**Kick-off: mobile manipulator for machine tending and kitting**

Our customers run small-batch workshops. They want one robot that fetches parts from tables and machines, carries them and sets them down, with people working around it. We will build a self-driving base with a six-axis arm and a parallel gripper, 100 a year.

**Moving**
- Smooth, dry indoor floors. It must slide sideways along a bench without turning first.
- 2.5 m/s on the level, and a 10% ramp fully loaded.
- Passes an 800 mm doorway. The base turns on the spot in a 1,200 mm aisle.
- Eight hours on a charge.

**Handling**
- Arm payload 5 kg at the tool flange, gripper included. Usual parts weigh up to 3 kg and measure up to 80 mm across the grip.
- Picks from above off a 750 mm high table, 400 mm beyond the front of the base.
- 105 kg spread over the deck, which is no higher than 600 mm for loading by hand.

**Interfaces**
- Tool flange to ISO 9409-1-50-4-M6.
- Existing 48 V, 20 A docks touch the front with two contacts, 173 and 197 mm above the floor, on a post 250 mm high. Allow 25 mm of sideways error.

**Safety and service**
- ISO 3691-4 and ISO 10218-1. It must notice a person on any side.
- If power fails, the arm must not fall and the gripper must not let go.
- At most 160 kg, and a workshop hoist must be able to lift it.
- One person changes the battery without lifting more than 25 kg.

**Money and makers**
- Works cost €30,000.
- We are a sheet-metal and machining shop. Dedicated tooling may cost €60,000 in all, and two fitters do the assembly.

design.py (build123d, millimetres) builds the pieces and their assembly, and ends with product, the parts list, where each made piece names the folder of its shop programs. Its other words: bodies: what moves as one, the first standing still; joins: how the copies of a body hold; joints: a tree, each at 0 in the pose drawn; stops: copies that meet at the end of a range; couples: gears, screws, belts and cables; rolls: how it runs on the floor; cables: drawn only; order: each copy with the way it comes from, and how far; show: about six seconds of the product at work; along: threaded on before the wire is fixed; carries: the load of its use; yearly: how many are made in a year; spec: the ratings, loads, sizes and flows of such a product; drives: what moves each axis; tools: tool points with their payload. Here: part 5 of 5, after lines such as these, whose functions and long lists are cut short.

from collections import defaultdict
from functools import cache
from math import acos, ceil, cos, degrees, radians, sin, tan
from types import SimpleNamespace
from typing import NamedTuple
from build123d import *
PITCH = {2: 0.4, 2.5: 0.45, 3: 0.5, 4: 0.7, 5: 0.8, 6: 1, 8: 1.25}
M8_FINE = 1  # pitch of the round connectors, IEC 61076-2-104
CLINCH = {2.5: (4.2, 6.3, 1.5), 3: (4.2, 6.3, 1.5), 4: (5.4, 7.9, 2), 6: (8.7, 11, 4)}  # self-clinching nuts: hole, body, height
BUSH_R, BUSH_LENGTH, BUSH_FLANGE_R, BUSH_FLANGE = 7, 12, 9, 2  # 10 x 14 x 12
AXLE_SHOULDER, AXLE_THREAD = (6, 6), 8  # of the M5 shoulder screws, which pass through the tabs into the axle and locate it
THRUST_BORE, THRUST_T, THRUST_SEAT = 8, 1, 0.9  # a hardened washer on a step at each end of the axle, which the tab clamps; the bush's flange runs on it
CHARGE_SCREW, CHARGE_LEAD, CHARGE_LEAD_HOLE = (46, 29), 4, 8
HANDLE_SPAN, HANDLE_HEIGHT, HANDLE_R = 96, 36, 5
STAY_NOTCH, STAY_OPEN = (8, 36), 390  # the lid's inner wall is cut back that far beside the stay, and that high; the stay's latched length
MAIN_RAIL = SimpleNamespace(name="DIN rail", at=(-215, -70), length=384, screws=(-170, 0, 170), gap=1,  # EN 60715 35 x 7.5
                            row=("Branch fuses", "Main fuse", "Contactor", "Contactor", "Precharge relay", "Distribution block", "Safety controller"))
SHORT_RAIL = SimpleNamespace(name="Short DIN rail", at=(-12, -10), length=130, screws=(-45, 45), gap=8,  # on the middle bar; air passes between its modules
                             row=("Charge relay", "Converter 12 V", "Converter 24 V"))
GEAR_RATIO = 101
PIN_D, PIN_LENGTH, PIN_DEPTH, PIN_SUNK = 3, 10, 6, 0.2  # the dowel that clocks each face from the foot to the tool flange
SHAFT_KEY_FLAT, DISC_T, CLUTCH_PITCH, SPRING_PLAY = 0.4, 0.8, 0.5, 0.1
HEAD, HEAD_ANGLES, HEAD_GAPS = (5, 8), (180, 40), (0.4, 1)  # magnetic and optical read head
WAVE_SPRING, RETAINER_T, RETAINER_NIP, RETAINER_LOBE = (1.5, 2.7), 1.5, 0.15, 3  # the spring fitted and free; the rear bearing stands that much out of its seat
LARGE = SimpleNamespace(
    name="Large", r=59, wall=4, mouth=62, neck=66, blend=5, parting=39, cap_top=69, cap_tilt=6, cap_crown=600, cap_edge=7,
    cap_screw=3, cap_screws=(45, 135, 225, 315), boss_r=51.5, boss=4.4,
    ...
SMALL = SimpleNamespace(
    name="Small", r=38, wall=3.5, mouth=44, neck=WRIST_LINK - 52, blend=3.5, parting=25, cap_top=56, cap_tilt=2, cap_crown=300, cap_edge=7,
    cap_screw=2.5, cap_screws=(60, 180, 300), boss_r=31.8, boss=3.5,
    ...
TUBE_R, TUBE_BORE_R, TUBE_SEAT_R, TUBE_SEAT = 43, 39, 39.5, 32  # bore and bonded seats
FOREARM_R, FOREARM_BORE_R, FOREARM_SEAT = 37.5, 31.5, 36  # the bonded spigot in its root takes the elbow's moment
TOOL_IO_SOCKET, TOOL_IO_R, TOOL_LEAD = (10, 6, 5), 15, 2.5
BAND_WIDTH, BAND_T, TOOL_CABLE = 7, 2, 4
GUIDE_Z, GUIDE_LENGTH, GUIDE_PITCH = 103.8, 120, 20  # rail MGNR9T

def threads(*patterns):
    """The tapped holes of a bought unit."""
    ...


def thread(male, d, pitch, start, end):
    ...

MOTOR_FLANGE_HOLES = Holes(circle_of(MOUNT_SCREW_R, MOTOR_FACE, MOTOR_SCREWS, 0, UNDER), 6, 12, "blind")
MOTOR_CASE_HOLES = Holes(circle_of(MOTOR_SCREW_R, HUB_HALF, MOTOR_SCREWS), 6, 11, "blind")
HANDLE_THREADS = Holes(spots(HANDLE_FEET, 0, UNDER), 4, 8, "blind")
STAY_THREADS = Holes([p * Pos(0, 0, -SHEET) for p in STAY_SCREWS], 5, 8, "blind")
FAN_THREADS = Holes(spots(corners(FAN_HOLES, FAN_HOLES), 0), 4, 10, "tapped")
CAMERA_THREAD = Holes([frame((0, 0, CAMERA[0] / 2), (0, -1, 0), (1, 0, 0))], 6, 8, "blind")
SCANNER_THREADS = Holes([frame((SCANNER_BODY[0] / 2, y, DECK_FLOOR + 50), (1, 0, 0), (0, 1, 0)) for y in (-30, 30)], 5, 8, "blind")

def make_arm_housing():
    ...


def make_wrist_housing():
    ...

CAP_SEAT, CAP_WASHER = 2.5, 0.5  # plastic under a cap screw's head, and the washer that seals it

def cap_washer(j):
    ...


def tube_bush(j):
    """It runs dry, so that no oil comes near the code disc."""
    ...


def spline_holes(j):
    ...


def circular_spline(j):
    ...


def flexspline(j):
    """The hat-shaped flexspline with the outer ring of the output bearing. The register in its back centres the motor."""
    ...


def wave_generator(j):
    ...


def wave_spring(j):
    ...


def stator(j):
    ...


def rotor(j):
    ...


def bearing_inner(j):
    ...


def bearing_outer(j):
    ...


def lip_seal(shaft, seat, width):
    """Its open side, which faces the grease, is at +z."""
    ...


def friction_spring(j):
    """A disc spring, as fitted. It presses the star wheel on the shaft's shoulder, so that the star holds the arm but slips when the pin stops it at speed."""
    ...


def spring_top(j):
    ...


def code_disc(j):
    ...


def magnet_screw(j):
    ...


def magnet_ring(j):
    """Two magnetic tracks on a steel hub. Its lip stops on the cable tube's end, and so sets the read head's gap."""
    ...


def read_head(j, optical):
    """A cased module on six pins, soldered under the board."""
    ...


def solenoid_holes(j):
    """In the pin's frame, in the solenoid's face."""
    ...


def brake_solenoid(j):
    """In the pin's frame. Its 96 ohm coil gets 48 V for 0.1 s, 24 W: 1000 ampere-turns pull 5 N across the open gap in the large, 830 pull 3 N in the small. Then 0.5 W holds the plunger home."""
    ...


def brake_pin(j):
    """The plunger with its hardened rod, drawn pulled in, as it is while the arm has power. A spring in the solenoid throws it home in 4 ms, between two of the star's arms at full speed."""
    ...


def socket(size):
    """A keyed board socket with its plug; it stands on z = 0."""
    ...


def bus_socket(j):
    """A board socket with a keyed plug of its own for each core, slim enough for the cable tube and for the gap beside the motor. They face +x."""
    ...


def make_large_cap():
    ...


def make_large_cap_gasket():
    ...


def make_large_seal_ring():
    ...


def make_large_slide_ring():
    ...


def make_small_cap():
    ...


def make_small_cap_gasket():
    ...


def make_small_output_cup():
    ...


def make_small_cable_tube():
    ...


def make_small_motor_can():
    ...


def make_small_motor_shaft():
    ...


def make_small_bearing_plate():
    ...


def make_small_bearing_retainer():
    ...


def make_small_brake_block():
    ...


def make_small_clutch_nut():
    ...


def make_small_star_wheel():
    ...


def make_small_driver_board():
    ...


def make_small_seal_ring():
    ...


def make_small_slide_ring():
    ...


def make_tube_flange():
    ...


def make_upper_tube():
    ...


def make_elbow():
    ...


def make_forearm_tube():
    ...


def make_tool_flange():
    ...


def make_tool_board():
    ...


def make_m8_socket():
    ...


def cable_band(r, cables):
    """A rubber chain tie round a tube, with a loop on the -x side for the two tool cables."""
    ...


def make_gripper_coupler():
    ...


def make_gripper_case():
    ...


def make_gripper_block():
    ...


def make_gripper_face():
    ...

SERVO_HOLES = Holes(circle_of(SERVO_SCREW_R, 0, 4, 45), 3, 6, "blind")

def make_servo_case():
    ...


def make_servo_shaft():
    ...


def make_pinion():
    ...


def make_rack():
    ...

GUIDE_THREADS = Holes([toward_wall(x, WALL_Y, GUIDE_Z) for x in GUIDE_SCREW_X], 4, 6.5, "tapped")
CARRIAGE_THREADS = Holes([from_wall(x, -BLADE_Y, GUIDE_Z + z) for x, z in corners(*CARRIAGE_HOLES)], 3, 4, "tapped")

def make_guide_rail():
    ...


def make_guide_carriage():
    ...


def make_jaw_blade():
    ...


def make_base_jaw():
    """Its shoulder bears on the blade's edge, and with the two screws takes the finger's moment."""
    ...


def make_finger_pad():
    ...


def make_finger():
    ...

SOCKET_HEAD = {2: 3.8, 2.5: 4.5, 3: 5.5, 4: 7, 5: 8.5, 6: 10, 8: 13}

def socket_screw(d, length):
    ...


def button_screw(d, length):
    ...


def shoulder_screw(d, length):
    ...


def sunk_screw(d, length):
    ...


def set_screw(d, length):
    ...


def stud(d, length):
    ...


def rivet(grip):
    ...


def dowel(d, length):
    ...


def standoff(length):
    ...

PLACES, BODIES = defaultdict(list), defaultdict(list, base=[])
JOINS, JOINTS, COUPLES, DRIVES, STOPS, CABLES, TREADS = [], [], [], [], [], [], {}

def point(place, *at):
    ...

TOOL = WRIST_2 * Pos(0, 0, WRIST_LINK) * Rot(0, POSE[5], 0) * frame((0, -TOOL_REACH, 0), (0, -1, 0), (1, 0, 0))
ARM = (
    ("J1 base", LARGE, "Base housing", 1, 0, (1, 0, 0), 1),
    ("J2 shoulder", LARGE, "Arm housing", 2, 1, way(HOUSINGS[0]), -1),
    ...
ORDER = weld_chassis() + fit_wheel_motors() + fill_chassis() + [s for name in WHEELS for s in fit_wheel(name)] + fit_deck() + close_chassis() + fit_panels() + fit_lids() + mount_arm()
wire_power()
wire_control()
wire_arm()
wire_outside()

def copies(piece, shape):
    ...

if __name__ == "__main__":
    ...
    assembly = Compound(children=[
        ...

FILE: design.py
        *copies("Large cap gasket", make_large_cap_gasket()),  # Large cap gasket
        *copies("Large cap", make_large_cap()),  # Large cap
        *copies("Large cap washer", cap_washer(LARGE)),  # Large cap washer
        *copies("Arm housing", make_arm_housing()),  # Arm housing
        *copies("Large slide ring", make_large_slide_ring()),  # Large slide ring
        *copies("Large seal ring", make_large_seal_ring()),  # Large seal ring
        *copies("Upper tube", make_upper_tube()),  # Upper tube
        *copies("Tube flange", make_tube_flange()),  # Tube flange
        *copies("Forearm tube", make_forearm_tube()),  # Forearm tube
        *copies("Elbow", make_elbow()),  # Elbow
        *copies("Small slide ring", make_small_slide_ring()),  # Small slide ring
        *copies("Small motor shaft", make_small_motor_shaft()),  # Small motor shaft
        *copies("Small tube bush", tube_bush(SMALL)),  # Small tube bush
        *copies("Small rotor", rotor(SMALL)),  # Small rotor
        *copies("Small bearing inner ring", bearing_inner(SMALL)),  # Small bearing inner ring
        *copies("Small bearing outer ring", bearing_outer(SMALL)),  # Small bearing outer ring
        *copies("Small motor can", make_small_motor_can()),  # Small motor can
        *copies("Small shaft seal", lip_seal(*SMALL.seal)),  # Small shaft seal
        *copies("Small stator", stator(SMALL)),  # Small stator
        *copies("Small bearing plate", make_small_bearing_plate()),  # Small bearing plate
        *copies("Small wave spring", wave_spring(SMALL)),  # Small wave spring
        *copies("Small bearing retainer", make_small_bearing_retainer()),  # Small bearing retainer
        *copies("Small brake block", make_small_brake_block()),  # Small brake block
        *copies("Small star wheel", make_small_star_wheel()),  # Small star wheel
        *copies("Small clutch nut", make_small_clutch_nut()),  # Small clutch nut
        *copies("Small code disc", code_disc(SMALL)),  # Small code disc
        *copies("Small friction spring", friction_spring(SMALL)),  # Small friction spring
        *copies("Small brake solenoid", brake_solenoid(SMALL)),  # Small brake solenoid
        *copies("Small brake pin", brake_pin(SMALL)),  # Small brake pin
        *copies("Wrist housing", make_wrist_housing()),  # Wrist housing
        *copies("Small flexspline", flexspline(SMALL)),  # Small flexspline
        *copies("Small circular spline", circular_spline(SMALL)),  # Small circular spline
        *copies("Small wave generator", wave_generator(SMALL)),  # Small wave generator
        *copies("Small output cup", make_small_output_cup()),  # Small output cup
        *copies("Small nose seal", lip_seal(*SMALL.nose_seal)),  # Small nose seal
        *copies("Small cable tube", make_small_cable_tube()),  # Small cable tube
        *copies("Small magnet ring", magnet_ring(SMALL)),  # Small magnet ring
        *copies("Small driver board", make_small_driver_board()),  # Small driver board
        *copies("Small optical head", read_head(SMALL, optical=True)),  # Small optical head
        *copies("Small magnetic head", read_head(SMALL, optical=False)),  # Small magnetic head
        *copies("Small motor socket", socket(SMALL.motor_socket)),  # Small motor socket
        *copies("Small bus socket", bus_socket(SMALL)),  # Small bus socket
        *copies("Small cap gasket", make_small_cap_gasket()),  # Small cap gasket
        *copies("Small cap", make_small_cap()),  # Small cap
        *copies("Small cap washer", cap_washer(SMALL)),  # Small cap washer
        *copies("Small seal ring", make_small_seal_ring()),  # Small seal ring
        *copies("Tool flange", make_tool_flange()),  # Tool flange
        *copies("Tool socket", make_m8_socket()),  # Tool socket
        *copies("Tool board", make_tool_board()),  # Tool board
        *copies("Tool board socket", socket(TOOL_IO_SOCKET)),  # Tool board socket
        *copies("Upper cable band", cable_band(TUBE_R, TOOL_CABLE)),  # Upper cable band
        *copies("Forearm cable band", cable_band(FOREARM_R, TOOL_CABLE)),  # Forearm cable band
        *copies("Gripper servo", make_servo_case()),  # Gripper servo
        *copies("Gripper servo shaft", make_servo_shaft()),  # Gripper servo shaft
        *copies("Pinion", make_pinion()),  # Pinion
        *copies("Gripper block", make_gripper_block()),  # Gripper block
        *copies("Gripper case", make_gripper_case()),  # Gripper case
        *copies("Gripper socket", make_m8_socket()),  # Gripper socket
        *copies("Guide rail", make_guide_rail()),  # Guide rail
        *copies("Guide carriage", make_guide_carriage()),  # Guide carriage
        *copies("Rack", make_rack()),  # Rack
        *copies("Jaw blade", make_jaw_blade()),  # Jaw blade
        *copies("Finger", make_finger()),  # Finger
        *copies("Finger pad", make_finger_pad()),  # Finger pad
        *copies("Base jaw", make_base_jaw()),  # Base jaw
        *copies("Gripper face", make_gripper_face()),  # Gripper face
        *copies("Gripper coupler", make_gripper_coupler()),  # Gripper coupler
        *copies("Black screw M3x12", button_screw(3, 12)),  # Black screw M3x12
        *copies("Black screw M3x5", button_screw(3, 5)),  # Black screw M3x5
        *copies("Black screw M4x8", button_screw(4, 8)),  # Black screw M4x8
        *copies("Black screw M5x8", button_screw(5, 8)),  # Black screw M5x8
        *copies("Black socket screw M6x8", socket_screw(6, 8)),  # Black socket screw M6x8
        *copies("Black socket screw M8x20", socket_screw(8, 20)),  # Black socket screw M8x20
        *copies("Button screw M2.5x6", button_screw(2.5, 6)),  # Button screw M2.5x6
        *copies("Button screw M3x6", button_screw(3, 6)),  # Button screw M3x6
        *copies("Button screw M3x8", button_screw(3, 8)),  # Button screw M3x8
        *copies("Button screw M4x10", button_screw(4, 10)),  # Button screw M4x10
        *copies("Button screw M4x20", button_screw(4, 20)),  # Button screw M4x20
        *copies("Button screw M4x6", button_screw(4, 6)),  # Button screw M4x6
        *copies("Button screw M4x8", button_screw(4, 8)),  # Button screw M4x8
        *copies("Button screw M5x12", button_screw(5, 12)),  # Button screw M5x12
        *copies("Button screw M5x8", button_screw(5, 8)),  # Button screw M5x8
        *copies("Button screw M6x10", button_screw(6, 10)),  # Button screw M6x10
        *copies("Button screw M6x12", button_screw(6, 12)),  # Button screw M6x12
        *copies("Button screw M6x16", button_screw(6, 16)),  # Button screw M6x16
        *copies("Button screw M6x8", button_screw(6, 8)),  # Button screw M6x8
        *copies("Dowel 2x10", dowel(2, 10)),  # Dowel 2x10
        *copies("Dowel 3x10", dowel(PIN_D, PIN_LENGTH)),  # Dowel 3x10
        *copies("Dowel 6x12", dowel(6, 12)),  # Dowel 6x12
        *copies("Dowel 8x32", dowel(8, 32)),  # Dowel 8x32
        *copies("Rivet 4x3.5", rivet(3.5)),  # Rivet 4x3.5
        *copies("Rivet 4x4", rivet(4)),  # Rivet 4x4
        *copies("Rivet 4x6", rivet(6)),  # Rivet 4x6
        *copies("Set screw M2x6", set_screw(2, 6)),  # Set screw M2x6
        *copies("Set screw M3x3", set_screw(3, 3)),  # Set screw M3x3
        *copies("Shoulder screw M5x14", shoulder_screw(5, AXLE_SHOULDER[1] + AXLE_THREAD)),  # Shoulder screw M5x14
        *copies("Socket screw M2.5x10", socket_screw(2.5, 10)),  # Socket screw M2.5x10
        *copies("Socket screw M2.5x12", socket_screw(2.5, 12)),  # Socket screw M2.5x12
        *copies("Socket screw M2.5x16", socket_screw(2.5, 16)),  # Socket screw M2.5x16
        *copies("Socket screw M2.5x6", socket_screw(2.5, 6)),  # Socket screw M2.5x6
        *copies("Socket screw M2.5x8", socket_screw(2.5, 8)),  # Socket screw M2.5x8
        *copies("Socket screw M2x5", socket_screw(2, 5)),  # Socket screw M2x5
        *copies("Socket screw M3x12", socket_screw(3, 12)),  # Socket screw M3x12
        *copies("Socket screw M3x20", socket_screw(3, 20)),  # Socket screw M3x20
        *copies("Socket screw M3x25", socket_screw(3, 25)),  # Socket screw M3x25
        *copies("Socket screw M3x8", socket_screw(3, 8)),  # Socket screw M3x8
        *copies("Socket screw M4x12", socket_screw(4, 12)),  # Socket screw M4x12
        *copies("Socket screw M4x35", socket_screw(4, 35)),  # Socket screw M4x35
        *copies("Socket screw M6x10", socket_screw(6, 10)),  # Socket screw M6x10
        *copies("Socket screw M6x16", socket_screw(6, 16)),  # Socket screw M6x16
        *copies("Socket screw M8x25", socket_screw(8, 25)),  # Socket screw M8x25
        *copies("Standoff M2.5x10", standoff(10)),  # Standoff M2.5x10
        *copies("Standoff M2.5x22", standoff(22)),  # Standoff M2.5x22
        *copies("Standoff M2.5x25", standoff(25)),  # Standoff M2.5x25
        *copies("Stud M5x10", stud(5, 10)),  # Stud M5x10
        *copies("Sunk screw M3x10", sunk_screw(3, 10)),  # Sunk screw M3x10
        *copies("Sunk screw M3x12", sunk_screw(3, 12)),  # Sunk screw M3x12
        *copies("Sunk screw M3x8", sunk_screw(3, 8)),  # Sunk screw M3x8

        *copies("Sunk screw M4x8", sunk_screw(4, 8)),  # Sunk screw M4x8
    ])

BLACK, GREY, BLUE, BRIGHT = "#2e292b paint", "#7b716e paint", "#b7c4dd plastic", "aluminium"
STEEL, ALLOY, SHEET_ALLOY, CAST_ALLOY = "mild steel S235", "aluminium 6061-T6", "aluminium 5052-H32", "aluminium A356"


def made(material, finish, *names, **more):
    return {name: {"folder": name.lower().replace(" ", "_"), "material": material, "finish": finish} | more for name in names}


def both(*names):
    return [f"{j.name} {name}" for j in (LARGE, SMALL) for name in names]


def bought(what, finish, grams, material="aluminium", **more):
    return {"bought": what, "finish": finish, "material": material, "grams": grams} | more


def fastener(name):
    """Button screws are A2-70, the other screws class 10.9. Every thread in metal is made up with medium thread locker."""
    kind, _, size = name.rpartition(" ")
    if kind == "Standoff":
        length = float(size.partition("x")[2])
        return bought(f"hexagon spacer {size}, male and female", "brass", round(0.13 * length, 1), "brass C360", threads=[thread(True, 2.5, 0.45, 0, -5), thread(False, 2.5, 0.45, length, length - 6)])
    if kind == "Shoulder screw":
        return bought("button-head shoulder screw, shoulder {} x {}, thread M5 x {}".format(*AXLE_SHOULDER, AXLE_THREAD), "stainless steel", 3.4, "stainless steel 304",
                      threads=[thread(True, 5, PITCH[5], -AXLE_SHOULDER[1], -AXLE_SHOULDER[1] - AXLE_THREAD)])
    standard = {"Socket screw": "ISO4762", "Black socket screw": "ISO4762", "Button screw": "ISO7380", "Black screw": "ISO7380", "Sunk screw": "ISO10642", "Set screw": "ISO4026", "Stud": "STUD", "Rivet": "RIVET", "Dowel": "ISO2338"}[kind]
    finish = "blackened steel" if kind.startswith("Black") else "stainless steel" if kind == "Button screw" else "zinc steel"
    return {"bought": f"{standard} {size}", "finish": finish}


def joint_units(j, gear, motor, bearing, grams):
    reducer = f"strain wave reducer size {gear}, {GEAR_RATIO}:1, hollow, long hat type, {2 * j.gear_r} x {j.gear_back - j.output:g}, with crossed-roller output bearing"
    solenoid = "pull solenoid {} x {}, 96 ohm, 48 V 24 W for 0.1 s and 0.5 W holding, {} N at {} mm, with a {} N return spring and a hardened rod".format(*j.solenoid, j.pull, j.pin_stroke, j.pin_spring)
    masses = iter(grams)
    units = {
        "flexspline": bought(reducer, "steel", next(masses), "steel"),
        "circular spline": bought(reducer, "steel", next(masses), "steel", threads=threads(spline_holes(j))),
        "wave generator": bought(reducer, "steel", next(masses), "steel"),
        "stator": bought(motor, "copper", next(masses), "steel"),
        "rotor": bought(motor, "nickel", next(masses), "steel"),
        "brake solenoid": bought(solenoid, "zinc steel", next(masses), "steel", threads=threads(solenoid_holes(j))),
        "brake pin": bought(solenoid, "steel", next(masses), "steel"),
        "bearing inner ring": {"bought": f"BEARING {bearing}"},
        "bearing outer ring": {"bought": f"BEARING {bearing}"},
        "shaft seal": bought("radial shaft seal {} x {} x {}".format(*j.seal), "black rubber", 2, "rubber NBR"),
        "nose seal": bought("radial shaft seal {} x {} x {}".format(*j.nose_seal), "black rubber", round(j.nose_seal[1] ** 2 / 400, 1), "rubber NBR"),
        "tube bush": bought("dry-running plain bush {:g} x {} x {}, PEEK with PTFE".format(2 * j.tube_r, *j.tube_bush), "black plastic", round(j.tube_bush[0] * j.tube_bush[1] / 240, 1), "PEEK"),
        "wave spring": bought("wave spring {} x {} x {}, four waves, free height {}, {} N at {}".format(j.bearing[1] - 0.5, j.seal[1], j.wave_spring[0], WAVE_SPRING[1], j.wave_spring[1], WAVE_SPRING[0]),
                              "stainless steel", round(j.bearing[1] * j.wave_spring[0] / 20, 1), "stainless spring steel 301"),
        "friction spring": bought("disc spring {} x {} x {}, free height {}".format(*j.spring, j.spring_free), "blackened steel", round(j.spring[0] ** 2 * j.spring[2] / 230, 1), "spring steel"),
        "cap washer": bought(f"nylon sealing washer {j.cap_screw + 0.2} x {SOCKET_HEAD[j.cap_screw]} x {CAP_WASHER}", "white plastic", 0.01, "PA6"),
        "code disc": bought("reflective optical encoder disc with index mark", "stainless steel", round(j.track_r ** 2 / 170, 1)),
        "magnet ring": bought("two-track (nonius) magnet ring of an absolute encoder, on a steel hub", "blackened steel", round(j.magnet_r ** 2 / 11), "steel", threads=threads(magnet_screw(j))),
        "bus socket": bought(f"board socket with three single keyed plugs of {j.plug} mm: 48 V {j.bus_amps[0]} A lasting and {j.bus_amps[1]} A for 2 s, and RS-485", "black plastic", round(j.bus_socket[0] ** 3 / 500, 1), "PA6-GF30 V0"),
        "motor socket": bought(f"keyed three-pole board socket with plug, {16 if j is LARGE else 5} A", "white plastic", round(j.motor_socket[0] ** 3 / 300, 1), "PA6-GF30 V0"),
        "optical head": bought(f"reflective optical encoder module 5 V on six pins, A, B and index, gap {HEAD_GAPS[1]}", "black plastic", 0.3, "PBT-GF30"),
        "magnetic head": bought(f"absolute nonius encoder read head module 5 V on six pins, 18 bit a turn, non-volatile turn counter, SPI at 3.3 V, gap {HEAD_GAPS[0]}", "black plastic", 0.15, "PBT-GF30"),
    }
    return {f"{j.name} {name}": unit for name, unit in units.items()}


def clutch_pieces(j):
    on_shaft, in_nut = [thread(male, 2 * j.clutch_r, CLUTCH_PITCH, j.disc_top, end) for male, end in ((True, j.star[1] + 0.2), (False, spring_top(j) - 0.6))]
    return made("alloy steel 42CrMo4", "steel", f"{j.name} motor shaft", threads=[on_shaft]) | made("steel C45", "steel", f"{j.name} clutch nut", threads=[in_nut])


WHEEL_MOTOR = "brushless hub servomotor 48 V 500 W with planetary gear, brake, Hall sensors and encoder"
SERVO, GUIDE = "brushless servo gear motor 24 V 30 W, 14:1, with encoder, controller and power-off brake", f"miniature ball guide MGN9C, two carriages on a rail {GUIDE_LENGTH} long, tapped from below"
PANEL_THREAD, M8_THREAD = [thread(True, 22, 1.5, 0, -12)], [thread(True, 8, M8_FINE, 0, -11)]

product = {
    "name": "RB-mobile manipulator",
    "yearly": 100,
    "pieces": {
        **made(STEEL, BLACK, "Chassis floor", "Chassis side", "Lug", "Cross tie", "Tray guide", "Tower end", "Lifting bar", "Middle bar", "Nose cover", "Tail cover", "Battery tray", "Battery strap",
               "Deck box", "Lid rail", "Front lid", "Rear lid", "Arm stand", "Stand rib", "Scanner bracket", "Camera bracket"),
        **made(SHEET_ALLOY, BLACK, "Motor mount"),
        **made(SHEET_ALLOY, BRIGHT, "Right outer plate", "Right inner plate", "Left outer plate", "Left inner plate", "Drive shelf", "Front lid top", "Rear lid top", "Nose panel", "Rear panel", "Name plate", "Port blank"),
        **made(ALLOY, BRIGHT, "Wheel hub", "Roller core", "Arm adapter", "Arm foot", "Forearm tube", "Tool flange", "Gripper coupler", "Gripper case", "Gripper block", "Base jaw",
               "Tube flange", "Upper tube", *both("output cup", "motor can", "bearing plate")),
        **made("steel C45", "steel", *both("cable tube")),
        **made(CAST_ALLOY, GREY, "Base housing", "Arm housing", "Wrist housing", "Elbow"),
        **made("ABS", BLUE, *both("cap")),
        **made("rubber EPDM", "black rubber", *both("cap gasket")),
        **made("rubber NBR", "black rubber", "Finger pad", *both("seal ring")),
        **made("PTFE", "#e6e2de plastic", *both("slide ring"), flexible=True),
        **made("rubber NR", "#433e3d rubber", "Roller tread"),
        **made("alloy steel 42CrMo4", "steel", "Roller axle", "Pinion", "Rack"),
        **{name: piece for j in (LARGE, SMALL) for name, piece in clutch_pieces(j).items()},
        **made("steel C45", "blackened steel", *both("star wheel")),
        **made(STEEL, "zinc steel", "Jaw blade"),
        **made("stainless steel 304", "stainless steel", "Gripper face", *both("bearing retainer")),
        **made("brass C360", "brass", *both("brake block")),
        **made("PA12", "#252425 plastic", "Finger"),
        **made("phenolic laminate", "#4a3b37 plastic", "Charging plate"),
        **made("copper", "copper", "Charging strip"),
        **made("FR4", "green", "Power board", "Tool board", *both("driver board")),
        **joint_units(LARGE, 25, "frameless brushless motor 48 V, 78 x 26, 1.6 N m", 6805, (700, 520, 170, 520, 170, 31, 5.7)),
        **joint_units(SMALL, 14, "frameless brushless motor 48 V, 45 x 18, 0.3 N m", 6802, (220, 160, 40, 110, 36, 13, 1.8)),
        "Wheel motor stator": bought(WHEEL_MOTOR, "blackened steel", 2700, "steel", threads=threads(MOTOR_FLANGE_HOLES)),
        "Wheel motor case": bought(WHEEL_MOTOR, "black paint", 1600, threads=threads(MOTOR_CASE_HOLES)),
        "Roller bush": bought("sintered bronze flanged bush 10 x 14 x 12", "bronze", 7.5, "sintered bronze"),
        "Thrust washer": bought(f"thrust washer {THRUST_BORE} x {2 * BUSH_FLANGE_R} x {THRUST_T}, hardened to 60 HRC and ground", "steel", 1.6, "bearing steel 100Cr6"),
        "Battery": bought("LiFePO4 battery pack 48 V 30 Ah, 90 A lasting and 200 A for 3 s, with BMS protection, thermistor, CAN, a 125 A fuse at its plus pole and a touch-safe socket", "#2b4a7a plastic", 15000, "ABS V0"),
        "Battery plug": bought("touch-safe keyed battery plug with latch, two poles 60 V 120 A for 16 mm2, and two CAN pins", "#5a6fa8 plastic", 90, "PC V0"),
        "Lead clamp": bought("split cable clamp for two 7 mm cables and one of 4 mm, with steel sleeves for M4", "black rubber", 12, "TPU"),
        "Wheel drive": bought("brushless servo drive 48 V, 15 A, 30 A peak, CANopen, 24 V logic input, safe stop 1 and STO inputs, safe brake output, speed output", "#39506b paint", 350),
        "Arm controller": bought("six-axis arm controller, 48 V DC, 30 A lasting and 60 A for 2 s, 24 V logic input, protective and emergency stop inputs", "#9a9da1 paint", 4300),
        "Brake chopper": bought("brake chopper with resistor, cuts in at 59 V, 60 W lasting and 2 kJ a stop", "aluminium", 380),
        "Computer": bought("fanless industrial computer 12 V 45 W with CAN, USB and Ethernet", "black paint", 1700),
        "Router": bought("Wi-Fi router and Ethernet switch 12 V 5 W", "#c9cbce paint", 280),
        "Inertial unit": bought("inertial measurement unit, USB, 5 V 0.5 W", "#d2691e paint", 30),
        **{rail.name: bought(f"top-hat rail EN 60715 35 x 7.5, {rail.length} long", "zinc steel", round(0.35 * rail.length), "steel") for rail in (MAIN_RAIL, SHORT_RAIL)},
        "Branch fuses": bought("two-pole fuse holder 10 x 38 with 25 A and 10 A DC fuses, rail mounted", "#d9d9d4 plastic", 130, "PA6-GF30 V0"),
        "Main fuse": bought("fuse holder 22 x 58 with slow 100 A DC fuse, rail mounted", "#d9d9d4 plastic", 250, "PA6-GF30 V0"),
        "Charge relay": bought("one-way solid-state charging relay 60 V 20 A DC, fed from the dock's side, with docked signal, rail mounted", "#e08a1e plastic", 120, "PA6-GF30 V0"),
        "Precharge relay": bought("precharge relay with 22 ohm resistor, 60 V DC, 24 V coil, rail mounted", "#8d9093 plastic", 80, "PA6-GF30 V0"),
        "Contactor": bought("safety contactor 60 V DC, 100 A lasting, breaks 400 A, 24 V coil, mirror contact, rail mounted", "#8d9093 plastic", 450, "PA6-GF30 V0"),
        "Distribution block": bought("distribution block 125 A: six fuse holders 10 x 38 with slow 30 A DC fuses on a busbar, and a minus bar, rail mounted", "#5a6fa8 plastic", 600, "PA6-GF30 V0"),
        "Power socket": bought("keyed two-pole board socket with plug, 12 A", "green plastic", 2.5, "PA6-GF30 V0"),
        "Brake socket": bought("keyed two-pole board socket with plug, 1 A", "white plastic", 0.1, "PA6-GF30 V0"),
        "Converter 24 V": bought("DC-DC converter 48 V to 24 V 10 A, rail mounted", "aluminium", 600),
        "Converter 12 V": bought("DC-DC converter 48 V to 12 V 8 A, rail mounted", "aluminium", 420),
        "Safety controller": bought("two-channel safety controller 24 V 5 W with speed monitor, timed outputs, two 6 A relay contacts and Ethernet, rail mounted", "#f2c50f plastic", 300, "PC V0"),
        "Scanner": bought("2D safety laser scanner 270 degrees, 24 V 6 W", "#171516 plastic", 1200, "PC", threads=threads(SCANNER_THREADS)),
        "Camera": bought("stereo depth camera, USB, 5 V 2 W", "#b4b1ad paint", 300, threads=threads(CAMERA_THREAD)),
        "Antenna": bought("swivel whip antenna 2.4 GHz on a bulkhead socket", "black plastic", 30, "ABS", threads=[thread(True, 6, 0.75, 0, -9)]),
        "Antenna nut": {"bought": "ISO4035 M6x0.75"},
        "Eye bolt": bought("lifting eye bolt DIN 580 M8", "chrome", 60, "steel", threads=[thread(True, 8, 1.25, 0, -13)]),
        **{f"Nut M{d}": {"bought": f"ISO4032 M{d}"} for d in (5, 8)},
        **{f"Clinch nut M{d}": {"bought": f"CLINCH M{d}", "finish": "zinc steel"} for d in CLINCH},
        "Strap pad": bought("self-adhesive foam tape 30 x 3", "black rubber", 2, "foam"),
        "Hatch trim": bought("edge protection channel for 2 mm sheet", "black rubber", 12, "rubber EPDM"),
        "Foot grommet": bought("square strain-relief grommet for a 7 mm cable", "black rubber", 2, "rubber EPDM"),
        "Lead bush": bought(f"cable bush for an {CHARGE_LEAD_HOLE} mm hole", "black rubber", 0.4, "rubber EPDM"),
        "Lid hinge": bought("butt hinge 50 x 50", "black paint", 45, "steel"),
        "Lid stay": bought(f"self-latching telescopic lid stay 235 to {STAY_OPEN}, with M5 pivot studs", "zinc steel", 80, "steel", threads=threads(STAY_THREADS)),
        "Handle": bought(f"bow handle {HANDLE_SPAN} x {HANDLE_HEIGHT}, tapped M4", "black paint", 30, threads=threads(HANDLE_THREADS)),
        "Tool port": bought("flanged twin socket with moulded plugs, 24 V 4 A and Ethernet", "black plastic", 50, "PA6-GF30"),
        "Arm plug": bought("circular connector M22, 48 V 30 A lasting and 60 A for 2 s, and data, with angled plug", "#a3a4a6 paint", 140, threads=[thread(True, 22, 1.5, 0, -14)]),
        "Base connector": bought("inline connector with three single keyed plugs: 48 V 30 A lasting and 60 A for 2 s, and data", "black plastic", 10, "PA6-GF30 V0"),
        "Panel nut": bought("lock nut M22 x 1.5", "black plastic", 3, "PA6-GF30", threads=[thread(False, 22, 1.5, 0, 5)]),
        "Stop button": bought("emergency stop button 22 mm, two break contacts, 24 V 2 A", "red plastic", 50, "PA6-GF30 V0", threads=PANEL_THREAD),
        "Reset button": bought("push button 22 mm, 24 V 2 A", "blue plastic", 30, "PA6-GF30 V0", threads=PANEL_THREAD),
        "Service port": bought("panel socket 22 mm, USB and Ethernet, with cap", "black plastic", 25, "PA6-GF30", threads=PANEL_THREAD),
        "Charge socket": bought("touch-safe keyed charging socket 22 mm, 60 V 20 A DC, with cap", "black plastic", 30, "PA6-GF30 V0", threads=PANEL_THREAD),
        "Isolator": bought("flanged battery isolator switch 60 V DC, 100 A lasting and 500 A for 10 s, with two covered M8 studs", "red plastic", 280, "PA6-GF30 V0"),
        "Fan": bought("fan 60 x 25, 24 V 2 W", "black plastic", 60, "PBT-GF30 V0", threads=threads(FAN_THREADS)),
        "Tool socket": bought("panel socket M8 x 1 with leads, eight pins, 24 V 0.6 A", "nickel", 6, "brass C360", threads=M8_THREAD),
        "Tool board socket": bought("keyed eight-pole board socket with plug, 2 A", "white plastic", 0.4, "PA6-GF30 V0"),
        "Gripper socket": bought("panel socket M8 x 1 with its plug, 24 V 4 A", "black plastic", 8, "PA6-GF30", threads=M8_THREAD),
        "Gripper servo": bought(SERVO, "black paint", 220, "steel", threads=threads(SERVO_HOLES)),
        "Gripper servo shaft": bought(SERVO, "steel", 8, "steel"),
        "Guide rail": bought(GUIDE, "steel", 45, "steel", threads=threads(GUIDE_THREADS)),
        "Guide carriage": bought(GUIDE, "steel", 16, "steel", threads=threads(CARRIAGE_THREADS)),
        "Upper cable band": bought("rubber chain cable tie 7 x 300", "black rubber", 4, "TPU"),
        "Forearm cable band": bought("rubber chain cable tie 7 x 270", "black rubber", 4, "TPU"),
        **{name: fastener(name) for name in PLACES if name[-1].isdigit() and "x" in name.rpartition(" ")[2]},
    },
    "bodies": dict(BODIES),
    "joins": JOINS,
    # The arm's joints have no stops. The controller keeps each within 360 degrees either way, and within less where links, deck or the tool cables would meet; only the first is listed
    "joints": JOINTS,
    "stops": STOPS,
    "couples": COUPLES,
    "drives": DRIVES,
    "rolls": {"along": [1, 0, 0], "wheels": [[name, *treads] for name, treads in TREADS.items()]},
    "tools": [{"on": "Tool flange-1", "at": point(TOOL), "payload_kg": 5}],
    "carries": [{"on": ["Rear lid top-1", "Front lid top-1"], "newtons": 1030}],
    # 48 V, 60 A lasting and 186 A for 2 s with every motor at its peak: battery, its own 125 A fuse, battery plug, main fuse, isolator, in cores of 16 mm2 (d 7).
    #   The plug's leads are clamped on the drive shelf, with a loop to draw it. With the plug out, nothing live can be touched in the chassis.
    #   Charging, 20 A, through a 25 A branch fuse and the main fuse: from the rear socket, or from the strips (their leads are soldered to their backs) through the charge relay.
    #   The dock's own voltage closes that relay, so a flat battery charges too, with the isolator on or off; it passes nothing outward, so the strips are dead off the dock.
    #   The other branch fuse (10 A) feeds the two converters from the isolator, ahead of the contactors; their minus returns to the distribution block.
    # 48 V switched: the two contactors in series, the second closed after the precharge relay across it, then the distribution block. Through a slow 30 A fuse each, it feeds
    #   the four wheel drives (30 A peak, d 6), the arm controller (59 A peak, d 7) and the brake chopper (d 6), which takes what the motors give back when the battery is full or cut off.
    #   Each wheel motor, with its brake, Hall sensors and encoder: its own drive, one hybrid cable (d 8).
    #   Arm controller, arm plug, grey arm cable, base connector; from there the bus (48 V and RS-485) goes from driver board to driver board, and ends at the tool board.
    #   Its cores are 2.5 mm2 as far as J4 (30 A lasting, 59 A for 2 s), and 1.5 mm2 behind the 15 A fuse of J4's board (13.5 A peak).
    #   Each arm motor: its joint's driver board (15 A peak on the large, 4.5 A on the small), by the motor socket. Each brake solenoid: the board's brake output,
    #   0.5 A for 0.1 s and then chopped to 7 V, by the brake socket. Both encoders of a joint: read heads on its board, at 5 V from the board's step-down converter; the output encoder keeps angle and turn without power.
    #   The tool board makes 24 V, 0.6 A behind its own fuses, and gives that with two outputs and four inputs to the tool socket.
    # 24 V, 10 A, not switched: the 24 V converter, then the power board's fused outputs: safety controller, both fans, the arm controller's logic, the wheel drives' logic and brakes
    #   (from drive to drive in the CAN cable), and the gripper. The gripper's lead goes through the safety controller to the tool port: its logic straight, its motor and brake over two relay contacts in series.
    # Stops. The safety controller feeds and reads both scanners, both stop buttons and the reset button. It has a lead to each wheel drive (safe stop 1, STO, speed) and one to the arm controller.
    #   A scanner's field, chosen by the wheels' speed, gives a protective stop: wheels and arm ramp down under power and are watched at rest, the gripper's contacts open, and the contactors stay closed.
    #   Either stop button, or a ramp that fails, gives a category 1 stop: the gripper's contacts open at once; after the ramp, 1 s at most, STO takes torque and brake current from the wheels,
    #   both contactors drop and the arm's brake pins fall in. The gripper's brake keeps its grip, and all controllers stay alive.
    # 12 V, 8 A: the 12 V converter feeds computer and router. 5 V from the computer's USB: camera, inertial unit, service port.
    # Data: CAN from the computer through the four wheel drives to the battery; Ethernet from the router to computer, scanners, safety controller, arm controller and tool port; coax to both antennas.
    #   The charge relay tells the safety controller that the robot is docked.
    # One fan blows in and the other out. The 48 V leads from battery, strips and charge socket to the distribution block and first converter, and the arm's bus, are single cores;
    #   every other lead holds its plus, minus and signals in one sheath, drawn as one cable
    "cables": CABLES,
    "order": ORDER,
    "show": [
        {"move": {"roll": 400}, "seconds": 1.2},
        {"move": {"J1 base": 48, "J2 shoulder": 66, "J3 elbow": 10, "J4 wrist 1": -31, "J5 wrist 2": -7, "J6 wrist 3": 16}, "seconds": 1.5},
        {"move": {"jaw 1": 36}, "seconds": 0.5},
        {"move": {"J1 base": 48, "J2 shoulder": 30, "J3 elbow": 10, "J4 wrist 1": 5}, "seconds": 0.8},
        {"move": {"J1 base": -110, "J2 shoulder": 38, "J3 elbow": 35, "J4 wrist 1": -28, "J6 wrist 3": 106}, "seconds": 1.5},
        {"move": {"jaw 1": 0}, "seconds": 0.5},
        {"move": {"roll": 0, **{joint[0]: 0 for joint in ARM}}, "seconds": 1.5},
    ],
    "spec": {"grams": 138000, "volts": 48, "run_hours": 8, "mates": [["Tool flange-1", "PCD 50"]]},  # rated: base 118 kg, arm 18.4 kg, gripper and cables 1.6 kg
}
